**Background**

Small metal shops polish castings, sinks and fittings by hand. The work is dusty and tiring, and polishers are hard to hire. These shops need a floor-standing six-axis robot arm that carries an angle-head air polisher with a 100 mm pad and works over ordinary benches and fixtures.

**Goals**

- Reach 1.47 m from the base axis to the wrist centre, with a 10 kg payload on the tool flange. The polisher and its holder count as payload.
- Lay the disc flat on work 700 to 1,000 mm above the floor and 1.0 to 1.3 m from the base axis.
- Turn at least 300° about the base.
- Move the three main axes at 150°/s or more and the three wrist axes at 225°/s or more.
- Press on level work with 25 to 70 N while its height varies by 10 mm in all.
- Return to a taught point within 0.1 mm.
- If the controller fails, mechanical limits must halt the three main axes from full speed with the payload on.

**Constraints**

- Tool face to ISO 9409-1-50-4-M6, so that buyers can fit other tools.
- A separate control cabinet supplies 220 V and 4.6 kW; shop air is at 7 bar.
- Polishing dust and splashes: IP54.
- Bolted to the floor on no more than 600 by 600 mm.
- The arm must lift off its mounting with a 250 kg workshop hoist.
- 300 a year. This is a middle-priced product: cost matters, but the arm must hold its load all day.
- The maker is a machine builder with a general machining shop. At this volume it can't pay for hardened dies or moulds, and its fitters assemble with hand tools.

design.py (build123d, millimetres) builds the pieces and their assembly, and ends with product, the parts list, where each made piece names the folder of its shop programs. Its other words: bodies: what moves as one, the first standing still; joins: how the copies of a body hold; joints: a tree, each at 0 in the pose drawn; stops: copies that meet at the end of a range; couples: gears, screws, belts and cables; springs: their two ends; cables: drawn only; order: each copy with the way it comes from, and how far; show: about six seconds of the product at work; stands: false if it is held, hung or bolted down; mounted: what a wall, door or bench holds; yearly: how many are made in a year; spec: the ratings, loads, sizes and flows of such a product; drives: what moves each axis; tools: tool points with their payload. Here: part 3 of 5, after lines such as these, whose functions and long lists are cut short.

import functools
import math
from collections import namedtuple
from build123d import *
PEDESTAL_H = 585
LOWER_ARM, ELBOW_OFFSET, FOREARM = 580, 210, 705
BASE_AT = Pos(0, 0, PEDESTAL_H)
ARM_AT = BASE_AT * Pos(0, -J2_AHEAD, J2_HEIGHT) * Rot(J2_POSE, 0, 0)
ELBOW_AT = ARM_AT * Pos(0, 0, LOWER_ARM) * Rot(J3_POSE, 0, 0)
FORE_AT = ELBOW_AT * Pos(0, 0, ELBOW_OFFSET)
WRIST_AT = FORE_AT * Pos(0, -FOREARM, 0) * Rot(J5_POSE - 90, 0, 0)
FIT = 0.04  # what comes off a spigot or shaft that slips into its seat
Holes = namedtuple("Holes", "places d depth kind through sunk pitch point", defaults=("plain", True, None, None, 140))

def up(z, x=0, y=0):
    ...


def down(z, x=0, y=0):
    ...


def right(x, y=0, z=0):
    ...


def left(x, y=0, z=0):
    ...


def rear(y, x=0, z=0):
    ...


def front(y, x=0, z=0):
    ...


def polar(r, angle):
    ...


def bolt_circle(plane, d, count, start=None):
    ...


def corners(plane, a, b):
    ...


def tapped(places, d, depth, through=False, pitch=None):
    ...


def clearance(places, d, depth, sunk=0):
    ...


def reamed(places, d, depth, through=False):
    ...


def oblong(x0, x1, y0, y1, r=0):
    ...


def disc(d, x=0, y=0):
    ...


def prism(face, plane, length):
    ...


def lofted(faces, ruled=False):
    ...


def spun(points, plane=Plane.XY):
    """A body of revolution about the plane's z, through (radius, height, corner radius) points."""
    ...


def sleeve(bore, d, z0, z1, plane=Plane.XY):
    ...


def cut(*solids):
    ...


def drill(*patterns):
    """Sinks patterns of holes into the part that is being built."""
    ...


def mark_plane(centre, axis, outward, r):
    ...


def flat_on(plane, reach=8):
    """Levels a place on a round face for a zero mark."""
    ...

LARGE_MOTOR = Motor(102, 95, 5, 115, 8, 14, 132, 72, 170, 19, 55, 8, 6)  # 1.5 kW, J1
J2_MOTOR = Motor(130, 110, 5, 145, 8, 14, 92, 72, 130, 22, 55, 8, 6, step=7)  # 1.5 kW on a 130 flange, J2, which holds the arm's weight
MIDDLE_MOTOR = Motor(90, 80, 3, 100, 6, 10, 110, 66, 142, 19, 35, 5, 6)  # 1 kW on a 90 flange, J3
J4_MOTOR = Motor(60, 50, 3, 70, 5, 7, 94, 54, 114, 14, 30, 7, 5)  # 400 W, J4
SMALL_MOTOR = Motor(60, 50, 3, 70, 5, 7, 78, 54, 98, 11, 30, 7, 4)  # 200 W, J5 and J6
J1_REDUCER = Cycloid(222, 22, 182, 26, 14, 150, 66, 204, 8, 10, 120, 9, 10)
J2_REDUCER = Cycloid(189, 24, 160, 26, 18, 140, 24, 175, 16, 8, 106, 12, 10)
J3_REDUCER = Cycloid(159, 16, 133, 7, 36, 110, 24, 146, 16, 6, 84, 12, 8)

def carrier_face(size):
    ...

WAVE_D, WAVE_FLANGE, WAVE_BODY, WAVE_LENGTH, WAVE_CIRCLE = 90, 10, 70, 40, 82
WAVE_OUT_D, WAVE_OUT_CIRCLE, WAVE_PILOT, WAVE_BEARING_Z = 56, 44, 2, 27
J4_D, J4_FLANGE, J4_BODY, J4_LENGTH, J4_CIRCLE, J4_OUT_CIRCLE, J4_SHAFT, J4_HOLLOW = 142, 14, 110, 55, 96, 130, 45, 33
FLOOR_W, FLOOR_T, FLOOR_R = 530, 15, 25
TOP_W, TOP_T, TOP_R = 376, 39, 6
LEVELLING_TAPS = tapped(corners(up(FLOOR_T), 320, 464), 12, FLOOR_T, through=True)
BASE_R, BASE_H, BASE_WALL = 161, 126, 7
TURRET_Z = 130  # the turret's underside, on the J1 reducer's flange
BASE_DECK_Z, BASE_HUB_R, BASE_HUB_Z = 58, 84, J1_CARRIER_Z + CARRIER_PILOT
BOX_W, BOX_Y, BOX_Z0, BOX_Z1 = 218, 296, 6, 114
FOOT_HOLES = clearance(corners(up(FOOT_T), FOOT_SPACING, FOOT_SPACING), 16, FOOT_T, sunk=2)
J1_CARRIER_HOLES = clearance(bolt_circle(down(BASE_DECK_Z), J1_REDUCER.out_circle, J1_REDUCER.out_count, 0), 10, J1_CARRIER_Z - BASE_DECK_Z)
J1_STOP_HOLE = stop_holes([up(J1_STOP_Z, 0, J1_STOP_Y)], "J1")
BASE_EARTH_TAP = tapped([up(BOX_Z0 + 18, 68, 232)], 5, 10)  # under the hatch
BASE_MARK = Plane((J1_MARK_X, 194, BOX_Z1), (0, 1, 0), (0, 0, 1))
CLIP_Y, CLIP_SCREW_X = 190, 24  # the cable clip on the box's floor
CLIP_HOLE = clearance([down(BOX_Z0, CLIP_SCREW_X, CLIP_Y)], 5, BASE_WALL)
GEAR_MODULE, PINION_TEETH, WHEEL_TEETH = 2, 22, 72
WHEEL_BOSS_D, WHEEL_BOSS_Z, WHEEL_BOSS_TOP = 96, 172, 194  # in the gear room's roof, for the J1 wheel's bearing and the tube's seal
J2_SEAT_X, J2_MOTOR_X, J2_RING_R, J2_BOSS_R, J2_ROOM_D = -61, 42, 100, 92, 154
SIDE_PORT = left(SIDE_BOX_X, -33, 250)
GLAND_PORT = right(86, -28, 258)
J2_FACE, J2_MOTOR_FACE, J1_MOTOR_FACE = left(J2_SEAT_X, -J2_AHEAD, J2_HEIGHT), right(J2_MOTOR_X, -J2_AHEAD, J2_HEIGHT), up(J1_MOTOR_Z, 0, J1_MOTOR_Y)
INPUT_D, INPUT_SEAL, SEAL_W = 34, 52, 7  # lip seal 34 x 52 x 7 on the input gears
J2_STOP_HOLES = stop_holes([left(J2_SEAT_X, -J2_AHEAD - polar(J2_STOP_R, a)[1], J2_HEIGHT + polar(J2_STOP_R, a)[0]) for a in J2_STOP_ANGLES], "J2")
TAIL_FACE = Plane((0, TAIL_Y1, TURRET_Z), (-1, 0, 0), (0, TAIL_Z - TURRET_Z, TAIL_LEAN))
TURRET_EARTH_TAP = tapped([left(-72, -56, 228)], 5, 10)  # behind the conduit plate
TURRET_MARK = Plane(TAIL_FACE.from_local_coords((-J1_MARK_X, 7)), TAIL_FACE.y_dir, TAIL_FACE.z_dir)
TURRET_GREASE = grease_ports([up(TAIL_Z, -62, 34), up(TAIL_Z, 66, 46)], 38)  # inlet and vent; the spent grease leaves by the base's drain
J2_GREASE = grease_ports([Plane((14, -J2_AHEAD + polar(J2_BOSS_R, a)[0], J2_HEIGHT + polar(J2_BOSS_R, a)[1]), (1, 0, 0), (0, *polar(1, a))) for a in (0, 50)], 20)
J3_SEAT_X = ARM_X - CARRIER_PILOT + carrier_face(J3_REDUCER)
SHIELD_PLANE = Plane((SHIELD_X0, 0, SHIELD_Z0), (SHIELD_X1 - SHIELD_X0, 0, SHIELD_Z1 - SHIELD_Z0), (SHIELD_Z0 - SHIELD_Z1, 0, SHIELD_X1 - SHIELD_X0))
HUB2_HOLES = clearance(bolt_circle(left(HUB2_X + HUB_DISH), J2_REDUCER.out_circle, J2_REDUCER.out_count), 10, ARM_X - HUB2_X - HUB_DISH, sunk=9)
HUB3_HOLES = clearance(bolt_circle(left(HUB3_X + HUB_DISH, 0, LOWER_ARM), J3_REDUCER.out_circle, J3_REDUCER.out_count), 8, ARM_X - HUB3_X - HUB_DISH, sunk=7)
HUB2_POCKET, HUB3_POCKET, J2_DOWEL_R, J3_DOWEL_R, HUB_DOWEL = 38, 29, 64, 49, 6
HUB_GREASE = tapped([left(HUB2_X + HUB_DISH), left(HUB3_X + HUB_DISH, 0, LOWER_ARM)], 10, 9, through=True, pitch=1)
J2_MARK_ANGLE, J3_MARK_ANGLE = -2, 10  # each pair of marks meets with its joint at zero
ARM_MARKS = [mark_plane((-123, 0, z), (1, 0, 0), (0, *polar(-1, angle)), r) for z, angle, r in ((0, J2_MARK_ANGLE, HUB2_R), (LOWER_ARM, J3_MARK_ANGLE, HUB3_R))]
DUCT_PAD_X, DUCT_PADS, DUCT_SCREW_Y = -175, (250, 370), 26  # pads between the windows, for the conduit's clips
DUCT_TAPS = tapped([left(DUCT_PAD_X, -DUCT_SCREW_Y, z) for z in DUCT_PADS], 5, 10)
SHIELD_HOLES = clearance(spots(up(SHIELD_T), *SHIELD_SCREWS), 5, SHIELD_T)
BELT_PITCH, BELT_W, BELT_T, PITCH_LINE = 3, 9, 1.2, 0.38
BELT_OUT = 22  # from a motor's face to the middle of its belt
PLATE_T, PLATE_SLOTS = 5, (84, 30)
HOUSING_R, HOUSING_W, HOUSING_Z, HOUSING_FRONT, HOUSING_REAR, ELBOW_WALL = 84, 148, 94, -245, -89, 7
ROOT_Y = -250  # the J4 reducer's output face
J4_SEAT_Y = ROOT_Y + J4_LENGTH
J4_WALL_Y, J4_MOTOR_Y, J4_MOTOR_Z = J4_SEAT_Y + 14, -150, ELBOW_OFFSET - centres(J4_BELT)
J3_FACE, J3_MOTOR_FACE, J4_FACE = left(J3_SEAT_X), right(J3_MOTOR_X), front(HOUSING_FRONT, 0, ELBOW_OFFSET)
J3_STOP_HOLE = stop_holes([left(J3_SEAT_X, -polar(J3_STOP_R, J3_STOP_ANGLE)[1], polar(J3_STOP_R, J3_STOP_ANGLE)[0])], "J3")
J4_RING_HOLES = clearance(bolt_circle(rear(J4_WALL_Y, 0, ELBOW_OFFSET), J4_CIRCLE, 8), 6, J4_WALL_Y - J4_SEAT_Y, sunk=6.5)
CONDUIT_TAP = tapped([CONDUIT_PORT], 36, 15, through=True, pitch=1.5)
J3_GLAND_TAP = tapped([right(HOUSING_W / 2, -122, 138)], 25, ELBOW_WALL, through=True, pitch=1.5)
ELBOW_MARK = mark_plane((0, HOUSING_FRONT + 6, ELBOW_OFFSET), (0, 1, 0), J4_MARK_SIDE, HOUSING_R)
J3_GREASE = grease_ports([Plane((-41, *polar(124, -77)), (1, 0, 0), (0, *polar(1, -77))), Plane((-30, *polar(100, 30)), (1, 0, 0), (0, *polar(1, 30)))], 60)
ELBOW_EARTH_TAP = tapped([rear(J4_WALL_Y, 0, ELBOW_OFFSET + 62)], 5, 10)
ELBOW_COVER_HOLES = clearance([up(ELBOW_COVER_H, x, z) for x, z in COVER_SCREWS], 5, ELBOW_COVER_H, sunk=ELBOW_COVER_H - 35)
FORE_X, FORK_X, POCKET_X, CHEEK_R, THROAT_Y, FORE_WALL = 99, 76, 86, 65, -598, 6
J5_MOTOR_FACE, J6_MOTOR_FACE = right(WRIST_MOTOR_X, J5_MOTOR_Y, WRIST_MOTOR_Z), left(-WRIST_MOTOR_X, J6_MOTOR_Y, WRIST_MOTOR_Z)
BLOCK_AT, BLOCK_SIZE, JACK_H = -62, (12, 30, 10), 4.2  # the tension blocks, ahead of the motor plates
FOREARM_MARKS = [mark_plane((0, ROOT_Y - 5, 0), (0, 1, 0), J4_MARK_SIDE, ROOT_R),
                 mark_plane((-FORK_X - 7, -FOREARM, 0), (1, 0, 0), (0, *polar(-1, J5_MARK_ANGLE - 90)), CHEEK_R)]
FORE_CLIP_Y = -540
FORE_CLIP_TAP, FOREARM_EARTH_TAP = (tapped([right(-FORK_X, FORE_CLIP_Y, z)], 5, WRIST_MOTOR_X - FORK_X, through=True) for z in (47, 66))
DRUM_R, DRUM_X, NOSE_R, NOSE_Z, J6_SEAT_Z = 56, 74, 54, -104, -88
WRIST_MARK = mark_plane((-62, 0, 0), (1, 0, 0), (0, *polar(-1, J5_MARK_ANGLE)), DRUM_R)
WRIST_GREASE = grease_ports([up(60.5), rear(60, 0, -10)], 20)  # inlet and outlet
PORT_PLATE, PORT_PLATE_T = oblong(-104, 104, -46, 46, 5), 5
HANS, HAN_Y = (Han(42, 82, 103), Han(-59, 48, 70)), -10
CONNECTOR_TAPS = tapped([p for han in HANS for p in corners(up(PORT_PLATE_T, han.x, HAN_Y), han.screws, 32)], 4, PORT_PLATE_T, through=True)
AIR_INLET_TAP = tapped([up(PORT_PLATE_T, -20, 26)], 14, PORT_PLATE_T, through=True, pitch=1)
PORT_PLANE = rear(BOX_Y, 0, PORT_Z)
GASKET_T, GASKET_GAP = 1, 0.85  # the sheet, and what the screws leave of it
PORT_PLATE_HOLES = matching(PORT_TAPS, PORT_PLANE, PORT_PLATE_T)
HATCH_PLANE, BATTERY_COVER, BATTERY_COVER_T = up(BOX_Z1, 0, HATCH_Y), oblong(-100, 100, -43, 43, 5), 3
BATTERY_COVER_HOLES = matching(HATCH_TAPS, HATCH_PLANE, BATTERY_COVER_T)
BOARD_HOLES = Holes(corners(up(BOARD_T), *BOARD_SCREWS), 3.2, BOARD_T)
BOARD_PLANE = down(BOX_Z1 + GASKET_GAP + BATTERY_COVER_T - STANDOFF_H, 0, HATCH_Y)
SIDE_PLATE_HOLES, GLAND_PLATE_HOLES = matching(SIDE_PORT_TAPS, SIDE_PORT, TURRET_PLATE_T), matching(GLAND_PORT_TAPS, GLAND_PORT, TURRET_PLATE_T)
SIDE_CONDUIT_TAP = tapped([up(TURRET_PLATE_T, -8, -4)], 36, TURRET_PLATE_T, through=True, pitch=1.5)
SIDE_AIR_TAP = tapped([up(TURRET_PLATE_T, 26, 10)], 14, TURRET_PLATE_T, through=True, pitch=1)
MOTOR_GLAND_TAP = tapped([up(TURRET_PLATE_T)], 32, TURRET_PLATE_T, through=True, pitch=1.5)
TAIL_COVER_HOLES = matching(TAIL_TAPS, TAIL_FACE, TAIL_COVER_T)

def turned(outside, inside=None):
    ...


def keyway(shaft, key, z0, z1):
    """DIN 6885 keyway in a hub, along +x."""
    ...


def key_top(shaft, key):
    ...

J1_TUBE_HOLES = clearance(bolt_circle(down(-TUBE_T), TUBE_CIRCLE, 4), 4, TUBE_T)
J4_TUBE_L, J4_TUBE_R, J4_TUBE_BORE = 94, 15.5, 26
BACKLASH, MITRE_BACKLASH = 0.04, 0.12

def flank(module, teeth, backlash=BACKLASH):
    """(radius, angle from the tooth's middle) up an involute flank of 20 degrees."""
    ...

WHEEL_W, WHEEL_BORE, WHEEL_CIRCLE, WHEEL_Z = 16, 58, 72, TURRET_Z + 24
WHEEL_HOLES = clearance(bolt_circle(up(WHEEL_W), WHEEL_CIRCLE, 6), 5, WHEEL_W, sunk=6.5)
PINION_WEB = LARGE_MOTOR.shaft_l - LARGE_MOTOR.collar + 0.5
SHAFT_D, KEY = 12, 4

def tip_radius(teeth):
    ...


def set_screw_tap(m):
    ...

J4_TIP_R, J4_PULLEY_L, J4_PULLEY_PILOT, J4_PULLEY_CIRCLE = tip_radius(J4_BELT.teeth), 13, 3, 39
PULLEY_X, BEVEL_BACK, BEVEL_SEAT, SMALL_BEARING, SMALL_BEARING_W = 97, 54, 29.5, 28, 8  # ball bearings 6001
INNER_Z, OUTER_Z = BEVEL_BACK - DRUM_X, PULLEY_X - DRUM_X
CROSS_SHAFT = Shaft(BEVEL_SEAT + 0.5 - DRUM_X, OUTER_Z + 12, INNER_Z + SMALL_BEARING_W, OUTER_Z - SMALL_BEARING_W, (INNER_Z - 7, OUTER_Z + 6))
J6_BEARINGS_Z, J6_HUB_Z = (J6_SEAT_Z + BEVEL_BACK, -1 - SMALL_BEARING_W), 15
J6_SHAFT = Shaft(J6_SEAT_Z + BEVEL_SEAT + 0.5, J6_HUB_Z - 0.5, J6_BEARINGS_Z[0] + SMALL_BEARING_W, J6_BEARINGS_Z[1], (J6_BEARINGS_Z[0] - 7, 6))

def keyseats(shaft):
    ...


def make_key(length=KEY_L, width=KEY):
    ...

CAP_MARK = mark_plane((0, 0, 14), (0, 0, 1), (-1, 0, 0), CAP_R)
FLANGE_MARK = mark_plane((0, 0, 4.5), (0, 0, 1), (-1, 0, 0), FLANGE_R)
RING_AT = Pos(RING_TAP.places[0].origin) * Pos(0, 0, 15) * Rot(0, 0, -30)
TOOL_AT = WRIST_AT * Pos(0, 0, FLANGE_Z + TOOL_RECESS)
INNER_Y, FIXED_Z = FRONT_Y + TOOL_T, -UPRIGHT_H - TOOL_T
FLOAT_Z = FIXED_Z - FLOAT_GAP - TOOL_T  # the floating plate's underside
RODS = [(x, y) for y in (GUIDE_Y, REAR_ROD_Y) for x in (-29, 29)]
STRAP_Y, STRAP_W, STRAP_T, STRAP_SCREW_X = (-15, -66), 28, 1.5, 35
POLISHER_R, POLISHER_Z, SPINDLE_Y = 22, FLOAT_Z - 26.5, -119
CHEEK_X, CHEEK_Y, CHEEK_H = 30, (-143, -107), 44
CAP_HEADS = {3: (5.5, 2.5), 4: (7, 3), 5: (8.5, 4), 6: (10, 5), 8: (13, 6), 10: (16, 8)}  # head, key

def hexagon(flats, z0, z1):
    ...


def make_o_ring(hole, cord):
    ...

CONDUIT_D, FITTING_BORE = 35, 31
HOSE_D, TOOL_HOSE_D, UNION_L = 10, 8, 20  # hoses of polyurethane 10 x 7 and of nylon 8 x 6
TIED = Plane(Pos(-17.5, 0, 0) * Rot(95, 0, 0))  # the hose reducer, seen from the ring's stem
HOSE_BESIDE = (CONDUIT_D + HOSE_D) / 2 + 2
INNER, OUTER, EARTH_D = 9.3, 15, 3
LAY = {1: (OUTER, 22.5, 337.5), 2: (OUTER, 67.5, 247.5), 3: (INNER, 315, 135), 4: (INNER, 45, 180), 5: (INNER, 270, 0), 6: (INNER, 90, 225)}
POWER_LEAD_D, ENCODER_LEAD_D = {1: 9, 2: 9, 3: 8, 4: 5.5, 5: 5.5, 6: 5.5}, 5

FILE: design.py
# Where each lead, as (motor, 0 for power or 1 for encoder), lies in the turret's gland and in the elbow's.
GLAND_HOLES = ({(1, 0): (5, -4.5), (1, 1): (-4, -7), (2, 0): (4, 5.5), (2, 1): (-6, 4)}, {(3, 0): (-3.5, 0), (3, 1): (4.5, 0)})


def lead_d(joint, k):
    return (POWER_LEAD_D[joint], ENCODER_LEAD_D)[k]

def make_gland(d, holes):
    """A split gland, whose tapped hole passes the motors' plugs; its halves and its slit insert are drawn as one."""
    with BuildPart() as part:
        add(turned([(d / 2, -8), (d / 2, 5.5), (d / 2 + 2, 5.5), (d / 2 + 2, 17), (d / 2, 22)]))
        add(hexagon(d + 4, 0, 4))
        cut(*(sleeve(0, lead_d(*which), -8, 22, up(0, *at)) for which, at in holes.items()))
    return part.part


def make_grommet():
    with BuildPart() as part:
        with BuildSketch(up(4)):
            Circle(FITTING_BORE / 2 + 0.2)
            add([disc(lead_d(joint, k), *polar(LAY[joint][0], LAY[joint][k + 1])) for joint in (3, 4, 5, 6) for k in (0, 1)], mode=Mode.SUBTRACT)
            Circle(EARTH_D / 2, mode=Mode.SUBTRACT)
        extrude(amount=12)
    return part.part


LUG_T, LUG_OUT, LUG_H = 0.8, 8.5, 11
# DIN 3016 clips. Each is a millimetre smaller than what it holds, so its screw squeezes the rubber lining: the base's fourteen lines
# pack to 27.9, the forearm's five to 13.1, and the conduit is 35.
Clip = namedtuple("Clip", "bore screw_x")
BASE_CLIP, FORE_CLIP, DUCT_CLIP = Clip(27, CLIP_SCREW_X), Clip(12, 17), Clip(CONDUIT_D - 1, DUCT_SCREW_Y)
LINING_T, LINING_W, BAND_T, BAND_W, CLIP_NUT_H = 1.5, 15, 1, 12, 7
CLIP_T = 2 * BAND_T
# Where each line lies in the clip, as (radius, angle).
BASE_PACK = {(1, 0): (9.4, 12), (1, 1): (11.4, 334), (2, 0): (9.4, 92), (2, 1): (11.4, 236), (3, 0): (9.9, 300), (3, 1): (11.4, 130), (4, 0): (11.2, 52),
             (4, 1): (9.5, 181), (5, 0): (11.2, 263), (5, 1): (3.6, 51), (6, 0): (6.5, 142), (6, 1): (10.9, 210), "earth": (12.4, 157), "air": (3.9, 235)}
FORE_PACK = {(5, 0): (3.8, 284), (5, 1): (4, 9), (6, 0): (3.8, 93), (6, 1): (4, 200), "earth": (5, 149)}
CLIP_NUT = tapped([up(CLIP_NUT_H, CLIP_SCREW_X)], 5, CLIP_NUT_H, through=True)


def make_earth_lug():
    with BuildPart() as part:
        with BuildSketch():
            Circle(5)
            add(oblong(-LUG_OUT, 0, -2, 2))
            Circle(2.65, mode=Mode.SUBTRACT)
        extrude(amount=LUG_T)
        add(sleeve(3, 4.6, 0, LUG_H, up(0, -LUG_OUT)))
    return part.part


def clip_axis(clip):
    return rear(0, 0, clip.bore / 2 + LINING_T + BAND_T)


def make_clip_lining(clip):
    with BuildPart() as part:
        add(sleeve(clip.bore, clip.bore + 2 * LINING_T, -LINING_W / 2, LINING_W / 2, clip_axis(clip)))
    return part.part


def make_clip(clip, nut=False):
    """The band, whose two ends lie on each other under the screw; the base's has a nut."""
    inside = clip.bore + 2 * LINING_T
    with BuildPart() as part:
        add(sleeve(0, inside + 2 * BAND_T, -BAND_W / 2, BAND_W / 2, clip_axis(clip)))
        extrude(oblong(1, clip.screw_x + BAND_W / 2, 0.5 - BAND_W / 2, BAND_W / 2 - 0.5, 2), CLIP_T)
        cut(sleeve(0, inside, -BAND_W, BAND_W, clip_axis(clip)))
        if nut:
            add(sleeve(0, 10, 0, CLIP_NUT_H, up(0, clip.screw_x)))
        drill(CLIP_NUT if nut else clearance([up(CLIP_T, clip.screw_x)], 5, CLIP_T))
    return part.part


CONNECTOR_T = 4.5


def connector_flange(han):
    return oblong(-han.screws / 2 - 5, han.screws / 2 + 5, -21.5, 21.5, 3)


def make_connector_seal(han):
    with BuildPart() as part:
        with BuildSketch():
            add(connector_flange(han))
            RectangleRounded(han.cut, 35, 3, mode=Mode.SUBTRACT)
        extrude(amount=GASKET_T)
        drill(clearance(corners(up(GASKET_T), han.screws, 32), 4, GASKET_T))
    return part.part


def make_connector(han):
    """Housing and insert as one piece, without the levers that lock the hood."""
    w = han.screws / 2 - 5.5
    with BuildPart() as part:
        extrude(connector_flange(han), CONNECTOR_T)
        extrude(oblong(-w, w, -21, 21, 4), 28)
        extrude(oblong(2 - han.cut / 2, han.cut / 2 - 2, -16, 16, 2), -12)
        drill(clearance(corners(up(CONNECTOR_T), han.screws, 32), 4, CONNECTOR_T))
    return part.part


def make_connector_hood(han):
    w = han.screws / 2 - 5.5
    with BuildPart() as part:
        add(lofted([up(z) * oblong(by - w, w - by, -h, h, 6) for z, by, h in ((28, 0, 21), (58, 1, 20), (72, 8, 16))], ruled=True))
        add(sleeve(0, 26, 60, 90))
    return part.part


def make_belt(belt, distance):
    """A closed belt from the motor's pulley at the origin to the driven one along +x; its teeth are left off."""
    def loop(grow):
        a, b = tip_radius(belt.motor_teeth) + grow, tip_radius(belt.teeth) + grow
        angle = 90 + math.degrees(math.asin((b - a) / distance))
        near, far = polar(a, angle), Vector(polar(b, angle)) + (distance, 0)
        with BuildSketch() as sketch:
            with BuildLine():
                ThreePointArc(near, (-a, 0), (near[0], -near[1]))
                ThreePointArc(far, (distance + b, 0), (far.X, -far.Y))
                Line(near, far)
                Line((near[0], -near[1]), (far.X, -far.Y))
            make_face()
        return sketch.face()
    with BuildPart() as part:
        extrude(loop(BELT_T), BELT_W / 2, both=True)
        extrude(loop(0), BELT_W / 2, both=True, mode=Mode.SUBTRACT)
    return part.part


MITRE_TEETH, MITRE_TOE = 25, 0.7


def make_mitre_gear():
    """Module 2, drawn from the apex of its pitch cone."""
    r = GEAR_MODULE * MITRE_TEETH / 2
    back = r * math.sqrt(2)

    def on_back_cone(radius, angle, share):
        across, turn = polar(radius / math.sqrt(2), angle * math.sqrt(2))
        return Vector(across, turn, 2 * r - radius / math.sqrt(2)) * share
    side = flank(GEAR_MODULE, MITRE_TEETH * math.sqrt(2), MITRE_BACKLASH)
    side = [(side[0][0] - 1, side[0][1]), *side[::2]]
    tooth = [*((radius, -a) for radius, a in side), *side[::-1]]
    root = on_back_cone(back - 1.25 * GEAR_MODULE, 0, 1)
    toe = root * MITRE_TOE
    ends = [Wire.make_polygon([p - (0, 0, (p.X + p.Z - 2 * r * share)) for p in (on_back_cone(*t, share) for t in tooth)]) for share in (MITRE_TOE, 0.995)]
    with BuildPart() as part:
        add(turned([(10, toe.Z + toe.X - 10), (toe.X, toe.Z), (root.X, root.Z), (19, 2 * r - 19), (13, 2 * r - 19), (13, BEVEL_BACK - 2), (8.5, BEVEL_BACK - 2), (8.5, BEVEL_BACK)],
                   [(9, toe.Z + toe.X - 10), (9, BEVEL_SEAT), (SHAFT_D / 2, BEVEL_SEAT), (SHAFT_D / 2, BEVEL_BACK)]))
        with PolarLocations(0, MITRE_TEETH):
            add(Solid.make_loft(ends, ruled=True))
        keyway(SHAFT_D, KEY, 0, BEVEL_BACK)
    return part.part


# ---------------------------------------------------------------- servo motors, drawn from the flange with the shaft along +z
def motor_holes(m):
    return clearance(bolt_circle(down(-m.flange), m.circle, 4), m.screw, m.flange)


def brake_z(m):
    return -round(0.7 * m.body)


def motor_case(m):
    w, inner = m.frame / 2, 0.42 * m.frame
    with BuildPart() as part:
        add(prism(oblong(-w + m.step, w - m.step, -w + m.step, w - m.step, 4), up(-m.body), m.body - m.flange))
        for place in motor_holes(m).places:  # flutes for the screws' heads
            corner = place.origin * (1 + 2 * m.screw / m.circle)
            cut(sleeve(0, CAP_HEADS[m.screw][0] + 2 * m.screw + 1, -m.body, 0, up(0, corner.X, corner.Y)))
        add(prism(oblong(-w, w, -w, w, 5), up(-m.flange), m.flange))
        add(turned([(m.cap_d / 2 - 4, -m.length), (m.cap_d / 2, 4 - m.length), (m.cap_d / 2, -m.body)]))
        if m in (LARGE_MOTOR, J2_MOTOR):  # the heads of its tie screws
            add([place * turned([(3.5, 0), (3.5, 3.5), (3, 4)]) for place in bolt_circle(down(-m.body), m.cap_d + 14, 4)])
        add(turned([((m.pilot - FIT) / 2, 0), ((m.pilot - FIT) / 2, m.pilot_h - 0.5), (m.pilot / 2 - 0.5, m.pilot_h)]))
        cut(sleeve(0, 2 * w + 8, brake_z(m) - 1, brake_z(m)) - sleeve(0, 2 * w - 3, brake_z(m) - 1, brake_z(m)))  # the seam of the brake's housing
        cut(turned([(m.cap_d / 2 - 4, 3 - m.length), (m.cap_d / 2 - 4, -m.body), (m.shaft / 2 + 0.5, -m.body),
                    (m.shaft / 2 + 0.5, 4 - m.body), (inner, 4 - m.body), (inner, -m.flange),
                    (m.shaft / 2 + 2.6, -m.flange), (m.shaft / 2 + 2.6, m.pilot_h)]))
        drill(motor_holes(m))
    return part.part


def motor_stator(m):
    with BuildPart() as part:
        add(sleeve(0.5 * m.frame + 1, 0.84 * m.frame, brake_z(m) + 2, -m.flange - 2))
    return part.part


def motor_brake(m):
    with BuildPart() as part:
        add(sleeve(m.shaft + 1, 0.84 * m.frame, 4 - m.body, brake_z(m) - 2))
    return part.part


def motor_encoder(m):
    with BuildPart() as part:
        add(sleeve(m.shaft + 1, m.cap_d - 12, 6 - m.length, -m.body))
    return part.part


def shaft_key(shaft, key, z0, z1):
    add(Plane((key_top(shaft, key) - key, 0, (z0 + z1) / 2), (0, 0, 1), (1, 0, 0)) * make_key(z1 - z0, key - FIT))


def shaft_tap(m):
    return tapped([up(m.shaft_l)], 6 if m.shaft > 14 else 4, 14)


def motor_rotor(m):
    r, z0, z1 = m.shaft / 2, brake_z(m) + 4, -m.flange - 4
    with BuildPart() as part:
        add(turned([(r, 8 - m.length), (r, z0), (m.frame / 4, z0), (m.frame / 4, z1), (r + 2.5, z1), (r + 2.5, m.collar),
                    (r - FIT / 4, m.collar), (r - FIT / 4, m.shaft_l - 0.5), (r - 0.5, m.shaft_l)]))
        shaft_key(m.shaft, m.key, m.collar + 0.5, m.shaft_l - 3)
        drill(shaft_tap(m))
    return part.part


def plug_planes(m):
    """Where the power and the encoder plug sit."""
    if m is SMALL_MOTOR:
        return [down(-m.length, 0, y) for y in (-10, 10)]
    return [right(m.frame / 2 - m.step, 0, z) for z in (32 - m.body if m is J4_MOTOR else -m.flange - 24, 14 - m.body)]


PLUG_H, PLUG_L, WIDE_PLUG = 12, 15, 19


def motor_plug(width=15):
    """A keyed right-angle plug; the lead leaves along +x."""
    with BuildPart() as part:
        extrude(oblong(-11, 9, -width / 2, width / 2, 2), PLUG_H)
        add(sleeve(0, PLUG_H - 1, 0, PLUG_L, right(0, 0, PLUG_H / 2)))
    return part.part


# ---------------------------------------------------------------- cycloidal reducers, drawn from the flange's seat with the output along +z
CARRIER_T = 23


def main_bearing_z(size):
    return 4 - size.tail, carrier_face(size) - CARRIER_T


def case_holes(size):
    return clearance(bolt_circle(up(size.flange), size.case_circle, size.case_count), size.case_screw, size.flange)


def carrier_taps(size):
    return tapped(bolt_circle(up(carrier_face(size)), size.out_circle, size.out_count, 0 if size is J1_REDUCER else None), size.out_screw, CARRIER_T, through=True)


def ring_bore(size):
    return size.carrier + 8


def o_ring_z(size):
    return -size.tail / 2


def cycloid_case(size, mark=None):
    r, z = (size.spigot - FIT) / 2, o_ring_z(size)
    with BuildPart() as part:
        add(turned([(r - 1, -size.tail), (r, 1 - size.tail), (r, z - 1.4), (r - 1.6, z - 1.4), (r - 1.6, z + 1.4),
                    (r, z + 1.4), (r, 0), (size.d / 2, 0), (size.d / 2, size.flange - 1), (size.d / 2 - 1, size.flange),
                    (r, size.flange), (r, size.flange + size.nose)], [(ring_bore(size) / 2, -size.tail), (ring_bore(size) / 2, size.flange + size.nose)]))
        z0, z1 = main_bearing_z(size)
        with BuildSketch(up(z0 + 11)):  # the ring's pins
            with PolarLocations(ring_bore(size) / 2, 40):
                Circle(2.5)
        extrude(amount=z1 - z0 - 12)
        drill(case_holes(size))
        if mark:
            flat_on(mark)
    return part.part


def post_circle(size):
    return (size.hollow + size.carrier) / 4 - 3


def grease_windows(size, z, depth):
    """Between the posts, the grease passes through the carrier's rear flange and the discs."""
    return Holes(bolt_circle(up(z + depth), 2 * post_circle(size), 6), 10, depth)


def cycloid_carrier(size, dowel=None):
    (z0, z1), face, journal = main_bearing_z(size), carrier_face(size), size.carrier / 2 - 5
    with BuildPart() as part:
        add(sleeve(size.hollow, 2 * journal, z0, z0 + 10))
        add(turned([(journal, z1), (journal, z1 + 10), ((size.carrier - FIT) / 2, z1 + 10), ((size.carrier - FIT) / 2, face - 0.5), (size.carrier / 2 - 0.5, face)],
                   [(size.hollow / 2, z1), (size.hollow / 2, face)]))
        with BuildSketch(up(z0 + 10)):  # posts and crankshafts
            with PolarLocations(post_circle(size), 6):
                Circle(8)
        extrude(amount=z1 - z0 - 10)
        drill(carrier_taps(size), grease_windows(size, z0, 10), *([dowel] if dowel else []))
    return part.part


def disc_t(size):
    z0, z1 = main_bearing_z(size)
    return (z1 - z0 - 13) / 2


def cycloid_disc(size):
    r = ring_bore(size) / 2 - 4
    with BuildPart() as part:
        with BuildSketch():
            with Locations((1, 0)):
                Circle(r)
                with PolarLocations(r + 1, 39):
                    Circle(3.5, mode=Mode.SUBTRACT)
            with PolarLocations(post_circle(size), 6):
                Circle(8, mode=Mode.SUBTRACT)
            Circle(size.hollow / 2 + 1, mode=Mode.SUBTRACT)
        extrude(amount=disc_t(size))
        drill(grease_windows(size, 0, disc_t(size)))
    return part.part


def race(hole, d, width):
    """A bearing's rings and rollers as one ring, with the seals' grooves in its faces."""
    a, b = hole / 2, d / 2
    u, v = a + 0.3 * (b - a), a + 0.7 * (b - a)
    with BuildPart() as part:
        add(spun([(a, 0), (u, 0), (u, 1), (v, 1), (v, 0), (b, 0), (b, width), (v, width), (v, width - 1), (u, width - 1), (u, width), (a, width)]))
    return part.part


def main_bearing(size):
    return race(size.carrier - 10, ring_bore(size) - 0.1, 10)


DRAW_L = 100  # the screw that draws an input gear onto its motor


def draw_z(m):
    return m.shaft_l - 12 + DRAW_L


def input_gear(m):
    """Drawn from the motor's flange; its far end carries the first stage's pinion."""
    end, socket = draw_z(m), m.shaft_l + 1
    with BuildPart() as part:
        add(turned([(INPUT_D / 2 - 1, m.collar), (INPUT_D / 2, m.collar + 2), (INPUT_D / 2, socket + 6), (11, socket + 12), (11, end)],
                   [(m.shaft / 2, m.collar), (m.shaft / 2, socket), (3.3, socket), (3.3, end)]))
        keyway(m.shaft, m.key, m.collar, socket)
    return part.part


CENTRE_GEAR_TAPS = tapped(bolt_circle(down(TURRET_Z - WHEEL_Z), WHEEL_CIRCLE, 6), 5, 9, through=True)


def make_j1_centre_gear():
    z, r, back = TURRET_Z - WHEEL_Z, J1_REDUCER.hollow / 2 - 0.05, main_bearing_z(J1_REDUCER)[0]
    with BuildPart() as part:
        add(turned([((WHEEL_BORE - FIT) / 2, z - 4), ((WHEEL_BORE - FIT) / 2, z), (42, z), (42, z + 9), (r + 0.6, z + 9), (r + 0.6, back - 0.1), (r, back - 0.1),
                    (r, back + 10.1), (r + 0.6, back + 10.1), (r + 0.6, 20)], [(26, z - 4), (26, 20)]))
        drill(CENTRE_GEAR_TAPS)
    return part.part


def case_mark(face, x, angle, d):
    """The place of a zero mark on a reducer's case, in the case's frame."""
    spot = face.to_local_coords(mark_plane((x, face.origin.Y, face.origin.Z), (1, 0, 0), (0, *polar(-1, angle)), d / 2).origin)
    return Plane(spot, (0, 0, 1), (spot.X, spot.Y, 0))


J2_CASE_MARK = case_mark(J2_FACE, -103, J2_MARK_ANGLE, J2_REDUCER.spigot)
J3_CASE_MARK = case_mark(J3_FACE, -96, J3_MARK_ANGLE, J3_REDUCER.d)
J2_CARRIER_DOWEL = reamed([up(carrier_face(J2_REDUCER), 0, -J2_DOWEL_R)], HUB_DOWEL, 8)
J3_CARRIER_DOWEL = reamed([up(carrier_face(J3_REDUCER), 0, J3_DOWEL_R)], HUB_DOWEL, 8)

# ---------------------------------------------------------------- strain-wave reducers, output along +z
WAVE_HOLES = clearance(bolt_circle(down(0), WAVE_CIRCLE, 8), 4, WAVE_FLANGE)
WAVE_OUT_TAPS = tapped(bolt_circle(up(WAVE_LENGTH), WAVE_OUT_CIRCLE, 8), 5, 11.5, through=True)
J5_INPUT_L = PULLEY_X + 12 - POCKET_X - WAVE_FLANGE


def make_wave_ring(closed):
    """J5's unit is closed round its own input shaft; J6's is open at the back."""
    r = (WAVE_BODY - FIT) / 2
    with BuildPart() as part:
        add(turned([(WAVE_D / 2 - 0.5, 0), ((WAVE_D - FIT) / 2, 0.5), ((WAVE_D - FIT) / 2, WAVE_FLANGE), (r, WAVE_FLANGE), (r, WAVE_LENGTH - 3.5), (r - 0.5, WAVE_LENGTH - 3)],
                   [*([(8.1, 0), (8.1, 4), (25.6, 4)] if closed else [(25.6, 0)]), (25.6, 24), (33, 24), (33, WAVE_LENGTH - 3)]))
        drill(WAVE_HOLES)
    return part.part


def make_wave_output():
    r = (WAVE_OUT_D - FIT) / 2
    with BuildPart() as part:
        add(spun([(24.5, 5), (25.4, 5), (25.4, 26), (r, 26), (r, WAVE_LENGTH - 0.5), (r - 0.5, WAVE_LENGTH), (0, WAVE_LENGTH), (0, 24), (24.5, 24)]))
        drill(WAVE_OUT_TAPS)
    return part.part


def ball_track(size, grow=0):
    return Pos(0, 0, size.width / 2) * Solid.make_torus((size.bore + size.d) / 4, size.ball / 2 + grow)


def inner_ring(size):
    with BuildPart() as part:
        add(sleeve(size.bore, size.inner, 0, size.width))
        cut(ball_track(size, 0.02))
    return part.part


def outer_ring(size):
    """With the balls as one ring."""
    with BuildPart() as part:
        add(race(size.inner + 0.1, size.d, size.width))
        add(ball_track(size))
    return part.part


def make_wave_bearing():
    return race(WAVE_OUT_D - FIT, 65.9, 9)


def wave_tap(length):
    return tapped([down(-length)], 4, 10)


def wave_generator(length, seat):
    """On a keyed shaft whose last `seat` mm take the pulley; the oval cam is drawn round."""
    r = SHAFT_D / 2 - FIT / 4
    with BuildPart() as part:
        add(turned([(r - 0.5, -length), (r, 0.5 - length), (r, seat - length), (8, seat - length), (8, 4.1), (12, 4.1), (12, 6), (24.3, 6), (24.3, 15), (6, 15), (6, 23.9)]))
        shaft_key(SHAFT_D, KEY, 1 - length, seat - length - 1)
        drill(wave_tap(length))
    return part.part


def make_j6_generator():
    """Its keyed hub is clamped on the J6 shaft, against the lower bearing."""
    nose = J6_BEARINGS_Z[1] + SMALL_BEARING_W
    with BuildPart() as part:
        add(turned([(8.5, nose), (8.5, 1), (12, 1), (12, 6), (24.3, 6), (24.3, J6_HUB_Z)], [(SHAFT_D / 2, nose), (SHAFT_D / 2, J6_HUB_Z)]))
        keyway(SHAFT_D, KEY, nose, J6_HUB_Z)
    return part.part


J4_RING_TAPS = tapped(bolt_circle(down(0), J4_CIRCLE, 8), 6, 12)
J4_OUT_HOLES = clearance(bolt_circle(down(J4_LENGTH - J4_FLANGE), J4_OUT_CIRCLE, 12), 5, J4_FLANGE)
J4_PULLEY_Y = J4_MOTOR_Y - BELT_OUT - 7
J4_SHAFT_END = J4_SEAT_Y - J4_PULLEY_Y - J4_PULLEY_PILOT
J4_SHAFT_TAPS = tapped(bolt_circle(down(J4_SHAFT_END), J4_PULLEY_CIRCLE, 4), 3, 8)


def make_j4_ring():
    r = (J4_BODY - FIT) / 2
    with BuildPart() as part:
        add(turned([(r - 0.5, 0), (r, 0.5), (r, J4_LENGTH - J4_FLANGE - 1)], [(22.6, 0), (22.6, 5), (41.2, 5), (41.2, 26), (51, 26), (51, J4_LENGTH - J4_FLANGE - 1)]))
        drill(J4_RING_TAPS)
    return part.part


def make_j4_output():
    r, z = (J4_D - FIT) / 2, J4_LENGTH - J4_FLANGE
    with BuildPart() as part:
        add(spun([(40, 6), (41, 6), (41, 28), (43, 28), (43, z), (r, z), (r, J4_LENGTH - 0.5),
                  (r - 0.5, J4_LENGTH), (J4_TUBE_R + 0.1, J4_LENGTH), (J4_TUBE_R + 0.1, z + 6), (40, z + 6)]))
        drill(J4_OUT_HOLES)
    return part.part


def make_j4_generator():
    r = (J4_SHAFT - FIT) / 2
    with BuildPart() as part:
        add(turned([(r - 0.4, J4_SHAFT_END), (r, J4_SHAFT_END + 0.4), (r, 5.1), (26, 5.1), (26, 7), (39.8, 7), (39.8, 20), (20, 20), (20, 46.9)],
                   [(J4_HOLLOW / 2, J4_SHAFT_END), (J4_HOLLOW / 2, 46.9)]))
        drill(J4_SHAFT_TAPS)
    return part.part


# ---------------------------------------------------------------- air polisher, in the tool's frame
HEAD_Z, PAD_Z, PAD_D, DISC_D, TAIL_Y = POLISHER_Z - 36, POLISHER_Z - 60, 100, 106, 86
SIDE_HANDLE_TAP = tapped([right(CHEEK_X, SPINDLE_Y, POLISHER_Z)], 8, 12)
AIR_PORT = rear(TAIL_Y, 0, POLISHER_Z)  # G1/4
SPINDLE = up(0, 0, SPINDLE_Y)
HEAD_PLUG = front(SPINDLE_Y - 24, 0, POLISHER_Z + 3)  # the gears' grease screw


def make_polisher():
    with BuildPart() as part:
        add(spun([(0, SPINDLE_Y), (POLISHER_R, SPINDLE_Y), (POLISHER_R, 6, 2), (19, 8), (19, 34, 4), (15, 56, 4), (15, 62),
                  (12, 63), (12, TAIL_Y), (6.6, TAIL_Y), (6.6, TAIL_Y - 12), (0, TAIL_Y - 12)], rear(0, 0, POLISHER_Z)))
        add(spun([(0, HEAD_Z), (29, HEAD_Z, 2), (29, POLISHER_Z - 14, 10), (24, POLISHER_Z - 4, 10), (24, POLISHER_Z + 21, 14), (0, POLISHER_Z + 21)], SPINDLE))
        add(sleeve(0, 18, 15, CHEEK_X, right(0, SPINDLE_Y, POLISHER_Z)))
        add(sleeve(0, 24, HEAD_Z - 6, HEAD_Z, SPINDLE))
        add(AIR_PORT * hexagon(35, -52, -32))  # the air regulator's ring
        add(HEAD_PLUG * turned([(5.5, -4), (5.5, 2), (4.5, 3)]))
        cut(HEAD_PLUG * hexagon(4, 0.5, 3))
        with Locations(*bolt_circle(down(HEAD_Z, 0, SPINDLE_Y), 46, 4)):  # the screws of the gear head
            Cylinder(3.5, 8)
        cut(sleeve(0, 14.1, HEAD_Z - 6, POLISHER_Z + 8, SPINDLE), sleeve(0, 6, -80, TAIL_Y, rear(0, 0, POLISHER_Z)))
        drill(SIDE_HANDLE_TAP)
    return part.part


def make_spindle():
    with BuildPart() as part:
        add(turned([(5, HEAD_Z - 19), (5, HEAD_Z - 8), (9, HEAD_Z - 8), (9, HEAD_Z - 6.1), (7, HEAD_Z - 6.1), (7, POLISHER_Z + 7.9)]))
    return part.part


def make_backing_pad():
    with BuildPart() as part:
        add(spun([(0, PAD_Z + 3), (PAD_D / 2, PAD_Z + 3), (PAD_D / 2, PAD_Z + 6), (22, PAD_Z + 9, 8), (13, HEAD_Z - 8), (5, HEAD_Z - 8), (5, HEAD_Z - 20), (0, HEAD_Z - 20)]))
    return part.part


def make_polishing_disc():
    with BuildPart() as part:
        add(turned([(DISC_D / 2 - 1, PAD_Z - 2), (DISC_D / 2, PAD_Z - 1), (DISC_D / 2, PAD_Z + 3)]))
    return part.part


COUPLING_L = 62


def make_air_coupling():
    with BuildPart() as part:
        add(turned([(6.6, -10), (6.6, 8), (10, 8), (10, 28), (7, 30), (7, 40), (5, 42), (5, COUPLING_L)]))
        add(hexagon(17, 0, 7))
        cut(sleeve(0, 6, -10, COUPLING_L))
    return part.part


# ---------------------------------------------------------------- where the pieces sit
def on(frame, plane):
    return frame * plane.location


def heads(frame, holes, lift=0):
    """Where the heads bear in a pattern of holes."""
    return [on(frame, place) * Pos(0, 0, lift - (holes.sunk[1] if holes.sunk else 0)) for place in holes.places]


def at_z(frame, z):
    return frame * Pos(0, 0, z)


OVER = Rot(180, 0, 0)
TOP_AT = Pos(0, 0, PEDESTAL_H - TOP_T)
PORT_AT, HATCH_AT, SIDE_AT, GLANDS_AT = (on(BASE_AT, plane.offset(GASKET_GAP)) for plane in (PORT_PLANE, HATCH_PLANE, SIDE_PORT, GLAND_PORT))
BOARD_AT, CLIP_AT, SHIELD_AT = on(BASE_AT, BOARD_PLANE), BASE_AT * Pos(0, CLIP_Y, BOX_Z0 + BASE_WALL), on(ARM_AT, SHIELD_PLANE)
CONNECTORS_AT = [PORT_AT * Pos(han.x, HAN_Y, PORT_PLATE_T + GASKET_GAP) for han in HANS]
FORE_CLIP_AT = heads(FORE_AT, FORE_CLIP_TAP)[0] * Rot(0, 0, 90) * Pos(-FORE_CLIP.screw_x, 0, 0)
DUCT_CLIPS_AT = [place * Rot(0, 0, 180) * Pos(-DUCT_CLIP.screw_x, 0, 0) for place in heads(ARM_AT, DUCT_TAPS)]
TAIL_COVER_AT = on(BASE_AT, TAIL_FACE)
# Earth points in the castings of base, turret, forearm and elbow: on a face kept free of paint, a serrated washer and the lugs lie under a screw of their own.
EARTH_FEET = [heads(frame, tap)[0] for frame, tap in ((BASE_AT, BASE_EARTH_TAP), (BASE_AT, TURRET_EARTH_TAP), (FORE_AT, FOREARM_EARTH_TAP), (ELBOW_AT, ELBOW_EARTH_TAP))]
LOCK_T, LUG_COUNTS = 0.6, (2, 2, 1, 2)
LUGS_AT = [at_z(foot, LOCK_T + k * LUG_T) * Rot(0, 0, 180 * k) for foot, count in zip(EARTH_FEET, LUG_COUNTS) for k in range(count)]
EARTH_TOPS = [at_z(foot, LOCK_T + count * LUG_T) for foot, count in zip(EARTH_FEET, LUG_COUNTS)]
UNIONS = [*heads(PORT_AT, AIR_INLET_TAP), *heads(SIDE_AT, SIDE_AIR_TAP)]
TIE_AT = FORE_AT * Pos(RING_AT.position) * Pos(0, 0, -53) * Rot(0, 0, 55)
STOPS_AT = {"J1": heads(BASE_AT, J1_STOP_HOLE), "J2": heads(BASE_AT, J2_STOP_HOLES), "J3": heads(ELBOW_AT, J3_STOP_HOLE)}
TUBE_AT, WHEEL_AT = at_z(BASE_AT, BASE_DECK_Z), at_z(BASE_AT, WHEEL_Z)
ELBOW_COVER_AT = on(ELBOW_AT, Plane((0, HOUSING_REAR + GASKET_GAP, 0), (-1, 0, 0), (0, 1, 0)))
FAR_COVER_AT, NEAR_COVER_AT = on(FORE_AT, right(FORE_X + GASKET_GAP)), on(FORE_AT, left(-FORE_X - GASKET_GAP))

J1_GEAR_AT, J2_CASE_AT, J3_CASE_AT = on(BASE_AT, down(TURRET_Z)), on(BASE_AT, J2_FACE), on(ELBOW_AT, J3_FACE)
J2_CARRIER_AT, J3_CARRIER_AT = on(ARM_AT, left(J2_SEAT_X)), on(ARM_AT, left(J3_SEAT_X, 0, LOWER_ARM))
J4_GEAR_AT, J6_GEAR_AT = on(FORE_AT, front(J4_SEAT_Y)), on(WRIST_AT, down(J6_SEAT_Z))
J5_GEAR_AT, J5_OUTPUT_AT = on(FORE_AT, left(POCKET_X + WAVE_FLANGE, -FOREARM)), on(WRIST_AT, left(POCKET_X + WAVE_FLANGE))

PLATES_AT = [on(ELBOW_AT, front(J4_MOTOR_Y, 0, J4_MOTOR_Z)), on(FORE_AT, J5_MOTOR_FACE), on(FORE_AT, J6_MOTOR_FACE)]
LARGE_AT = [on(BASE_AT, J1_MOTOR_FACE) * OVER, on(BASE_AT, J2_MOTOR_FACE) * OVER]
MIDDLE_AT = on(ELBOW_AT, J3_MOTOR_FACE) * OVER * Rot(0, 0, 90)
BELT_MOTORS_AT = [plate * Rot(0, 0, turn) for plate, turn in zip(PLATES_AT, (90, -90, 180))]  # each with its plugs toward its leads
J4_MOTOR_AT, *SMALL_AT = BELT_MOTORS_AT
MOTORS = [*zip((LARGE_MOTOR, J2_MOTOR), LARGE_AT), (MIDDLE_MOTOR, MIDDLE_AT), (J4_MOTOR, J4_MOTOR_AT), *((SMALL_MOTOR, place) for place in SMALL_AT)]
PINION_AT = at_z(LARGE_AT[0], LARGE_MOTOR.collar)
MOTOR_PULLEYS_AT = [at_z(place, m.collar) for m, place in MOTORS[3:]]
BLOCKS_AT = [plate * Pos(BLOCK_AT, 0, 0) for plate in PLATES_AT[1:]]
J4_PULLEY_AT, J5_PULLEY_AT = on(FORE_AT, rear(J4_PULLEY_Y)), on(FORE_AT, right(PULLEY_X, -FOREARM))
TRUNNION_AT = on(WRIST_AT, left(-DRUM_X))
CROSS_AT = TRUNNION_AT * Rot(0, 0, 90)  # a tooth of its mitre gear stands in the other's gap
J6_PULLEY_AT, MITRES_AT = at_z(CROSS_AT, OUTER_Z), [at_z(CROSS_AT, -DRUM_X), on(WRIST_AT, down(0))]
SMALL_BEARINGS_AT = [*(at_z(CROSS_AT, z) for z in (INNER_Z, OUTER_Z - SMALL_BEARING_W)), *(at_z(J6_GEAR_AT, z) for z in J6_BEARINGS_Z)]
KEYS_AT = [on(frame, seat) for frame, shaft in ((CROSS_AT, CROSS_SHAFT), (J6_GEAR_AT, J6_SHAFT)) for seat in keyseats(shaft)]
CAP_AT, FLANGE_AT = at_z(J6_GEAR_AT, WAVE_FLANGE), at_z(J6_GEAR_AT, WAVE_LENGTH)

STRAPS_AT = [TOOL_AT * Pos(0, y, FLOAT_Z) for y in STRAP_Y]
RODS_AT = [on(TOOL_AT, down(FIXED_Z, x, y)) for x, y in RODS]
END_WASHER_T, END_WASHER_Z = 1.5, 12.5
END_WASHERS_AT = [at_z(J5_PULLEY_AT, END_WASHER_Z), at_z(J6_PULLEY_AT, END_WASHER_Z), *(at_z(place, BEVEL_SEAT) * OVER for place in MITRES_AT),
                  at_z(J6_GEAR_AT, J6_HUB_Z)]
PLATE_WASHERS_AT = [on(plate, place) for plate, face in zip(PLATES_AT, (down(0), up(PLATE_T), up(PLATE_T))) for place in corners(face, *PLATE_SLOTS)]
STUDS_AT = heads(Location(), LEVELLING_TAPS)[1::2]
Mark = namedtuple("Mark", "body piece place")
MARKS = [Mark("pedestal", "Base", on(BASE_AT, BASE_MARK)), Mark("turret", "Turret", on(BASE_AT, TURRET_MARK)),
         Mark("turret", "J2 case", on(J2_CASE_AT, J2_CASE_MARK)), Mark("lower arm", "Lower arm", on(ARM_AT, ARM_MARKS[0])),
         Mark("lower arm", "Lower arm", on(ARM_AT, ARM_MARKS[1])), Mark("elbow", "J3 case", on(J3_CASE_AT, J3_CASE_MARK)),
         Mark("elbow", "Elbow", on(ELBOW_AT, ELBOW_MARK)), Mark("forearm", "Forearm", on(FORE_AT, FOREARM_MARKS[0])),
         Mark("forearm", "Forearm", on(FORE_AT, FOREARM_MARKS[1])), Mark("wrist", "Wrist body", on(WRIST_AT, WRIST_MARK)),
         Mark("wrist", "J6 cap", on(CAP_AT, CAP_MARK)), Mark("flange", "Tool flange", on(FLANGE_AT, FLANGE_MARK))]
GLANDS = [*heads(GLANDS_AT, MOTOR_GLAND_TAP), *heads(ELBOW_AT, J3_GLAND_TAP)]
FITTINGS = [*heads(SIDE_AT, SIDE_CONDUIT_TAP), *heads(ELBOW_AT, CONDUIT_TAP)]
GREASE_PLUGS = [*heads(BASE_AT, TURRET_GREASE[0]), *heads(BASE_AT, J2_GREASE[0]), *heads(ELBOW_AT, J3_GREASE[0]), *heads(WRIST_AT, WRIST_GREASE[0]), *heads(ARM_AT, HUB_GREASE)]


def belt_run(motor, driven):
    """The place of a belt, and the distance between its pulleys."""
    plane = Plane(at_z(motor, BELT_OUT))
    x, y, _ = plane.to_local_coords(driven.position)
    return plane.location * Rot(0, 0, math.degrees(math.atan2(y, x))), math.hypot(x, y)


(J4_BELT_AT, J4_SPAN), (J5_BELT_AT, J5_SPAN), (J6_BELT_AT, J6_SPAN) = map(belt_run, PLATES_AT, (J4_PULLEY_AT, J5_PULLEY_AT, J6_PULLEY_AT))


def discs(frame, size):
    z = main_bearing_z(size)[0] + 11
    return [at_z(frame, z), at_z(frame, z + disc_t(size) + 1) * Rot(0, 0, 180)]


def main_bearings(frame, size):
    return [at_z(frame, z) for z in main_bearing_z(size)]


def plugs(motors):
    return [on(place, plane) for m, place in motors for plane in plug_planes(m)]


def face_ring(frame, seat, cord=2):
    return on(frame, seat.plane.offset(0.4 * cord - seat.depth)) * make_o_ring(seat.d - cord, cord)


# ---------------------------------------------------------------- the harness's way through the arm
def via(body, frame, *points):
    """Points of a cable on a body: x, y, z, and its heading where that is fixed."""
    return [(body, (frame * Pos(p[:3])).position, (frame * Pos(p[3:])).position - frame.position if p[3:] else None) for p in points]


def headed(route):
    ends = [route[0], *route, route[-1]]
    return [(body, p, (heading or b[1] - a[1]).normalized()) for a, (body, p, heading), b in zip(ends, route, ends[2:])]


def sections(route):
    """A plane across a bundle at each of its points, without twist from one to the next."""
    side, planes = Vector(1, 0, 0), []
    for _, p, heading in headed(route):
        side = (side - heading * side.dot(heading)).normalized()
        planes.append(Plane(p, side, heading))
    return planes


def through_clip(body, frame, clip, heading):
    return via(body, frame, *((0, end * heading * LINING_W / 2, clip_axis(clip).origin.Z, 0, heading, 0) for end in (-1, 1)))


IN_BASE_CLIP, IN_FORE_CLIP = through_clip("pedestal", CLIP_AT, BASE_CLIP, -1), through_clip("forearm", FORE_CLIP_AT, FORE_CLIP, 1)
TRUNK = (IN_BASE_CLIP + via("pedestal", BASE_AT, (0, 130, 32, 0, -1, 0), (0, 42, 22, 0, -1, 0), (0, 0, 61, 0, 0, 1))
         + via("turret", BASE_AT, (0, 0, WHEEL_BOSS_TOP + 4, 0, 0, 1)))
TO_CONDUIT = [*TRUNK, *via("turret", BASE_AT, (-20, -14, 236), (-62, -37, 253)), *via("turret", FITTINGS[0], (0, 0, -10, 0, 0, 1))]
# Two clips in the duct part the conduit into a loop for J2 and a loop for J3; three ties hold the air hose to it.
CONDUIT_TIES = [on(ARM_AT, Plane((-187, 1, 530), (0, 1, 0), (0, 0, 1))), on(ELBOW_AT, Plane((-148, -106, 139), (-2, -3, -2), (6, -6, 3))),
                on(ARM_AT, Plane((-198, 0, 190), (0, 1, 0), (0, 0, 1)))]
CONDUIT = [*via("turret", FITTINGS[0], (0, 0, 10, 0, 0, 1)), *via("turret", BASE_AT, (-190, -35, 263), (-222, -25, 296), (-219, -50, 358)),
           *via("lower arm", ARM_AT, (-207, 11, 71)), *via("lower arm", CONDUIT_TIES[2], (0, 0, 0, 0, 0, 1)),
           *(spot for place in DUCT_CLIPS_AT for spot in through_clip("lower arm", place, DUCT_CLIP, 1)),
           *via("lower arm", CONDUIT_TIES[0], (0, 0, 0, 0, 0, 1)), *via("lower arm", ARM_AT, (-190, 4, 582)),
           *via("elbow", ELBOW_AT, (-190, -20, 65), (-178, -70, 115)), *via("elbow", CONDUIT_TIES[1], (0, 0, 0, 0, 0, 1)), *via("elbow", FITTINGS[1], (0, 0, 10, 0, 0, -1))]
TO_ELBOW = [*TO_CONDUIT, *CONDUIT, *via("elbow", FITTINGS[1], (0, 0, -10, 0, 0, -1))]
J4_RUN = via("elbow", ELBOW_AT, (0, -146, ELBOW_OFFSET, 0, -1, 0)) + via("forearm", FORE_AT, (0, ROOT_Y - 2, 0, 0, -1, 0), (0, ROOT_Y - 22, 0, 0, -1, 0))
TO_CLIP = [*J4_RUN, *via("forearm", FORE_AT, (-34, -360, 2), (-58, -480, 11)), *IN_FORE_CLIP]
TO_FOREARM = [*TO_ELBOW, *via("elbow", ELBOW_AT, (-46, -110, 166), (-36, -94, 198), (-10, -104, 212)), *TO_CLIP,
              *via("forearm", FORE_AT, (-30, -577, 27, 1, 0, 0), (10, FORE_CLIP_Y, 26, 0, 1, 0))]
# The leads twist between the base's clip and the turret's grommet, and between the elbow's grommet and the clip at the far end of the forearm's room:
# J4's half turn spreads over 550 mm of leads that are made for 360 degrees a metre.
GROMMETS_AT = [sections(route)[k].location for route, k in ((TO_CONDUIT, -1), (TO_ELBOW, -2))]

# The arm's hose is tied to the conduit and bends with it; nothing slides. From the last tie it arches to the reducer in a free span of 320, which follows J4.
ARM_HOSE = [*via("turret", UNIONS[1], (0, 0, UNION_L, 0, 0, 1)), *via("turret", BASE_AT, (-190, -5, 254), (-216, 2, 298), (-211, -30, 374)),
            *via("lower arm", ARM_AT, (-201, 35, 80)), *via("lower arm", CONDUIT_TIES[2], (HOSE_BESIDE, 0, 0, 0, 0, 1)),
            *via("lower arm", ARM_AT, *((-194, 26, z) for z in DUCT_PADS)), *via("lower arm", CONDUIT_TIES[0], (HOSE_BESIDE, 0, 0, 0, 0, 1)),
            *via("lower arm", ARM_AT, (-178, 24, 582)), *via("elbow", ELBOW_AT, (-166, -6, 42), (-176, -83, 94)),
            *via("elbow", CONDUIT_TIES[1], (HOSE_BESIDE, 0, 0, 0, 0, 1)), *via("elbow", ELBOW_AT, (-162, -243, 151), (-150, -274, 148), (-124, -288, 133)),
            *via("forearm", on(TIE_AT, TIED), (0, 0, -UNION_L, 0, 0, 1))]
TOOL_HOSE = [*via("forearm", on(TIE_AT, TIED), (0, 0, UNION_L, 0, 0, 1)), *via("forearm", FORE_AT, (68, -342, -172), (195, -392, -222), (220, -425, -303)),
             *via("wrist", WRIST_AT, (156, 353, -295)), *via("flange", WRIST_AT, (67, 284, -351)),
             *via("float", on(TOOL_AT, AIR_PORT), (0, 0, COUPLING_L, 0, 0, -1))]


# ---------------------------------------------------------------- screws: standard, thread, length, the body that carries them, places
# Cap screws are class 12.9. All but the earth and jack screws are set in medium threadlocker, which also seals the threads that run through a wall;
# the wrist's seats and the flanges of the J2 and J3 motors are bedded in sealant. Neither is listed as a join
Screws = namedtuple("Screws", "standard d length body places")
CAP, BUTTON = "ISO4762", "ISO7380"
SCREWS = {
    "Levelling stud": Screws("ROD", 12, 60, "pedestal", [at_z(place, 60 - FLOOR_T) for place in STUDS_AT]),
    "Base bolt": Screws("ISO4017", 16, 45, "pedestal", heads(BASE_AT, FOOT_HOLES, 3)),
    "Connector plate screw": Screws(BUTTON, 5, 12, "pedestal", heads(PORT_AT, PORT_PLATE_HOLES)),
    "Connector screw": Screws(CAP, 4, 10, "pedestal", heads(PORT_AT, CONNECTOR_TAPS, GASKET_GAP + CONNECTOR_T)),
    "Earth screw": Screws(CAP, 5, 10, "pedestal", [EARTH_TOPS[0]]),
    "Clip screw": Screws(BUTTON, 5, 16, "pedestal", heads(BASE_AT, CLIP_HOLE, GASKET_GAP)),
    "Battery cover screw": Screws(BUTTON, 4, 12, "pedestal", heads(HATCH_AT, BATTERY_COVER_HOLES)),
    "Board screw": Screws(CAP, 3, 6, "pedestal", heads(BOARD_AT, BOARD_HOLES)),
    "J1 carrier screw": Screws(CAP, 10, 35, "pedestal", heads(BASE_AT, J1_CARRIER_HOLES)),
    "J1 tube screw": Screws(CAP, 4, 12, "pedestal", heads(TUBE_AT, J1_TUBE_HOLES)),
    "J1 wheel screw": Screws(CAP, 5, 16, "J1 wheel", heads(WHEEL_AT, WHEEL_HOLES)),
    "J1 pinion screw": Screws(CAP, 6, 12, "J1 rotor", [at_z(PINION_AT, PINION_WEB + 2)]),
    "J1 case screw": Screws(CAP, 10, 40, "turret", heads(J1_GEAR_AT, case_holes(J1_REDUCER))),
    "J1 motor screw": Screws(CAP, 8, 25, "turret", heads(LARGE_AT[0], motor_holes(LARGE_MOTOR))),
    "J2 motor screw": Screws(CAP, 8, 25, "turret", heads(LARGE_AT[1], motor_holes(J2_MOTOR))),
    "J2 case screw": Screws(CAP, 8, 40, "turret", heads(J2_CASE_AT, case_holes(J2_REDUCER))),
    "Conduit plate screw": Screws(CAP, 5, 12, "turret", heads(SIDE_AT, SIDE_PLATE_HOLES)),
    "Gland plate screw": Screws(CAP, 5, 12, "turret", heads(GLANDS_AT, GLAND_PLATE_HOLES)),
    "Tail cover screw": Screws(BUTTON, 4, 10, "turret", heads(TAIL_COVER_AT, TAIL_COVER_HOLES)),
    "Bond screw": Screws(CAP, 5, 10, "turret", [EARTH_TOPS[1]]),
    "J2 draw screw": Screws(CAP, 6, DRAW_L, "J2 rotor", [at_z(LARGE_AT[1], draw_z(J2_MOTOR))]),
    "J2 hub screw": Screws(CAP, 10, 50, "lower arm", heads(ARM_AT, HUB2_HOLES)),
    "J3 hub screw": Screws(CAP, 8, 35, "lower arm", heads(ARM_AT, HUB3_HOLES)),
    "Shield screw": Screws(BUTTON, 5, 10, "lower arm", heads(SHIELD_AT, SHIELD_HOLES)),
    "Conduit clip screw": Screws(CAP, 5, 10, "lower arm", heads(ARM_AT, DUCT_TAPS, CLIP_T)),
    "Elbow earth screw": Screws(CAP, 5, 10, "elbow", [EARTH_TOPS[3]]),
    "Forearm earth screw": Screws(CAP, 5, 10, "forearm", [EARTH_TOPS[2]]),
    "Forearm clip screw": Screws(CAP, 5, 10, "forearm", heads(FORE_AT, FORE_CLIP_TAP, CLIP_T)),
    "J3 case screw": Screws(CAP, 6, 30, "elbow", heads(J3_CASE_AT, case_holes(J3_REDUCER))),
    "J3 motor screw": Screws(CAP, 6, 20, "elbow", heads(MIDDLE_AT, motor_holes(MIDDLE_MOTOR))),
    "J3 draw screw": Screws(CAP, 6, DRAW_L, "J3 rotor", [at_z(MIDDLE_AT, draw_z(MIDDLE_MOTOR))]),
    "J4 ring screw": Screws(CAP, 6, 16, "elbow", heads(ELBOW_AT, J4_RING_HOLES)),
    "J4 motor screw": Screws(CAP, 5, 12, "elbow", heads(J4_MOTOR_AT, motor_holes(J4_MOTOR))),
    "J4 plate screw": Screws(CAP, 5, 16, "elbow", [at_z(place, 1) for place in PLATE_WASHERS_AT[:4]]),
    "Elbow cover screw": Screws(CAP, 5, 45, "elbow", heads(ELBOW_COVER_AT, ELBOW_COVER_HOLES)),
    "J4 rotor set screw": Screws("ISO4026", 4, 6, "J4 rotor", heads(MOTOR_PULLEYS_AT[0], set_screw_tap(J4_MOTOR))),
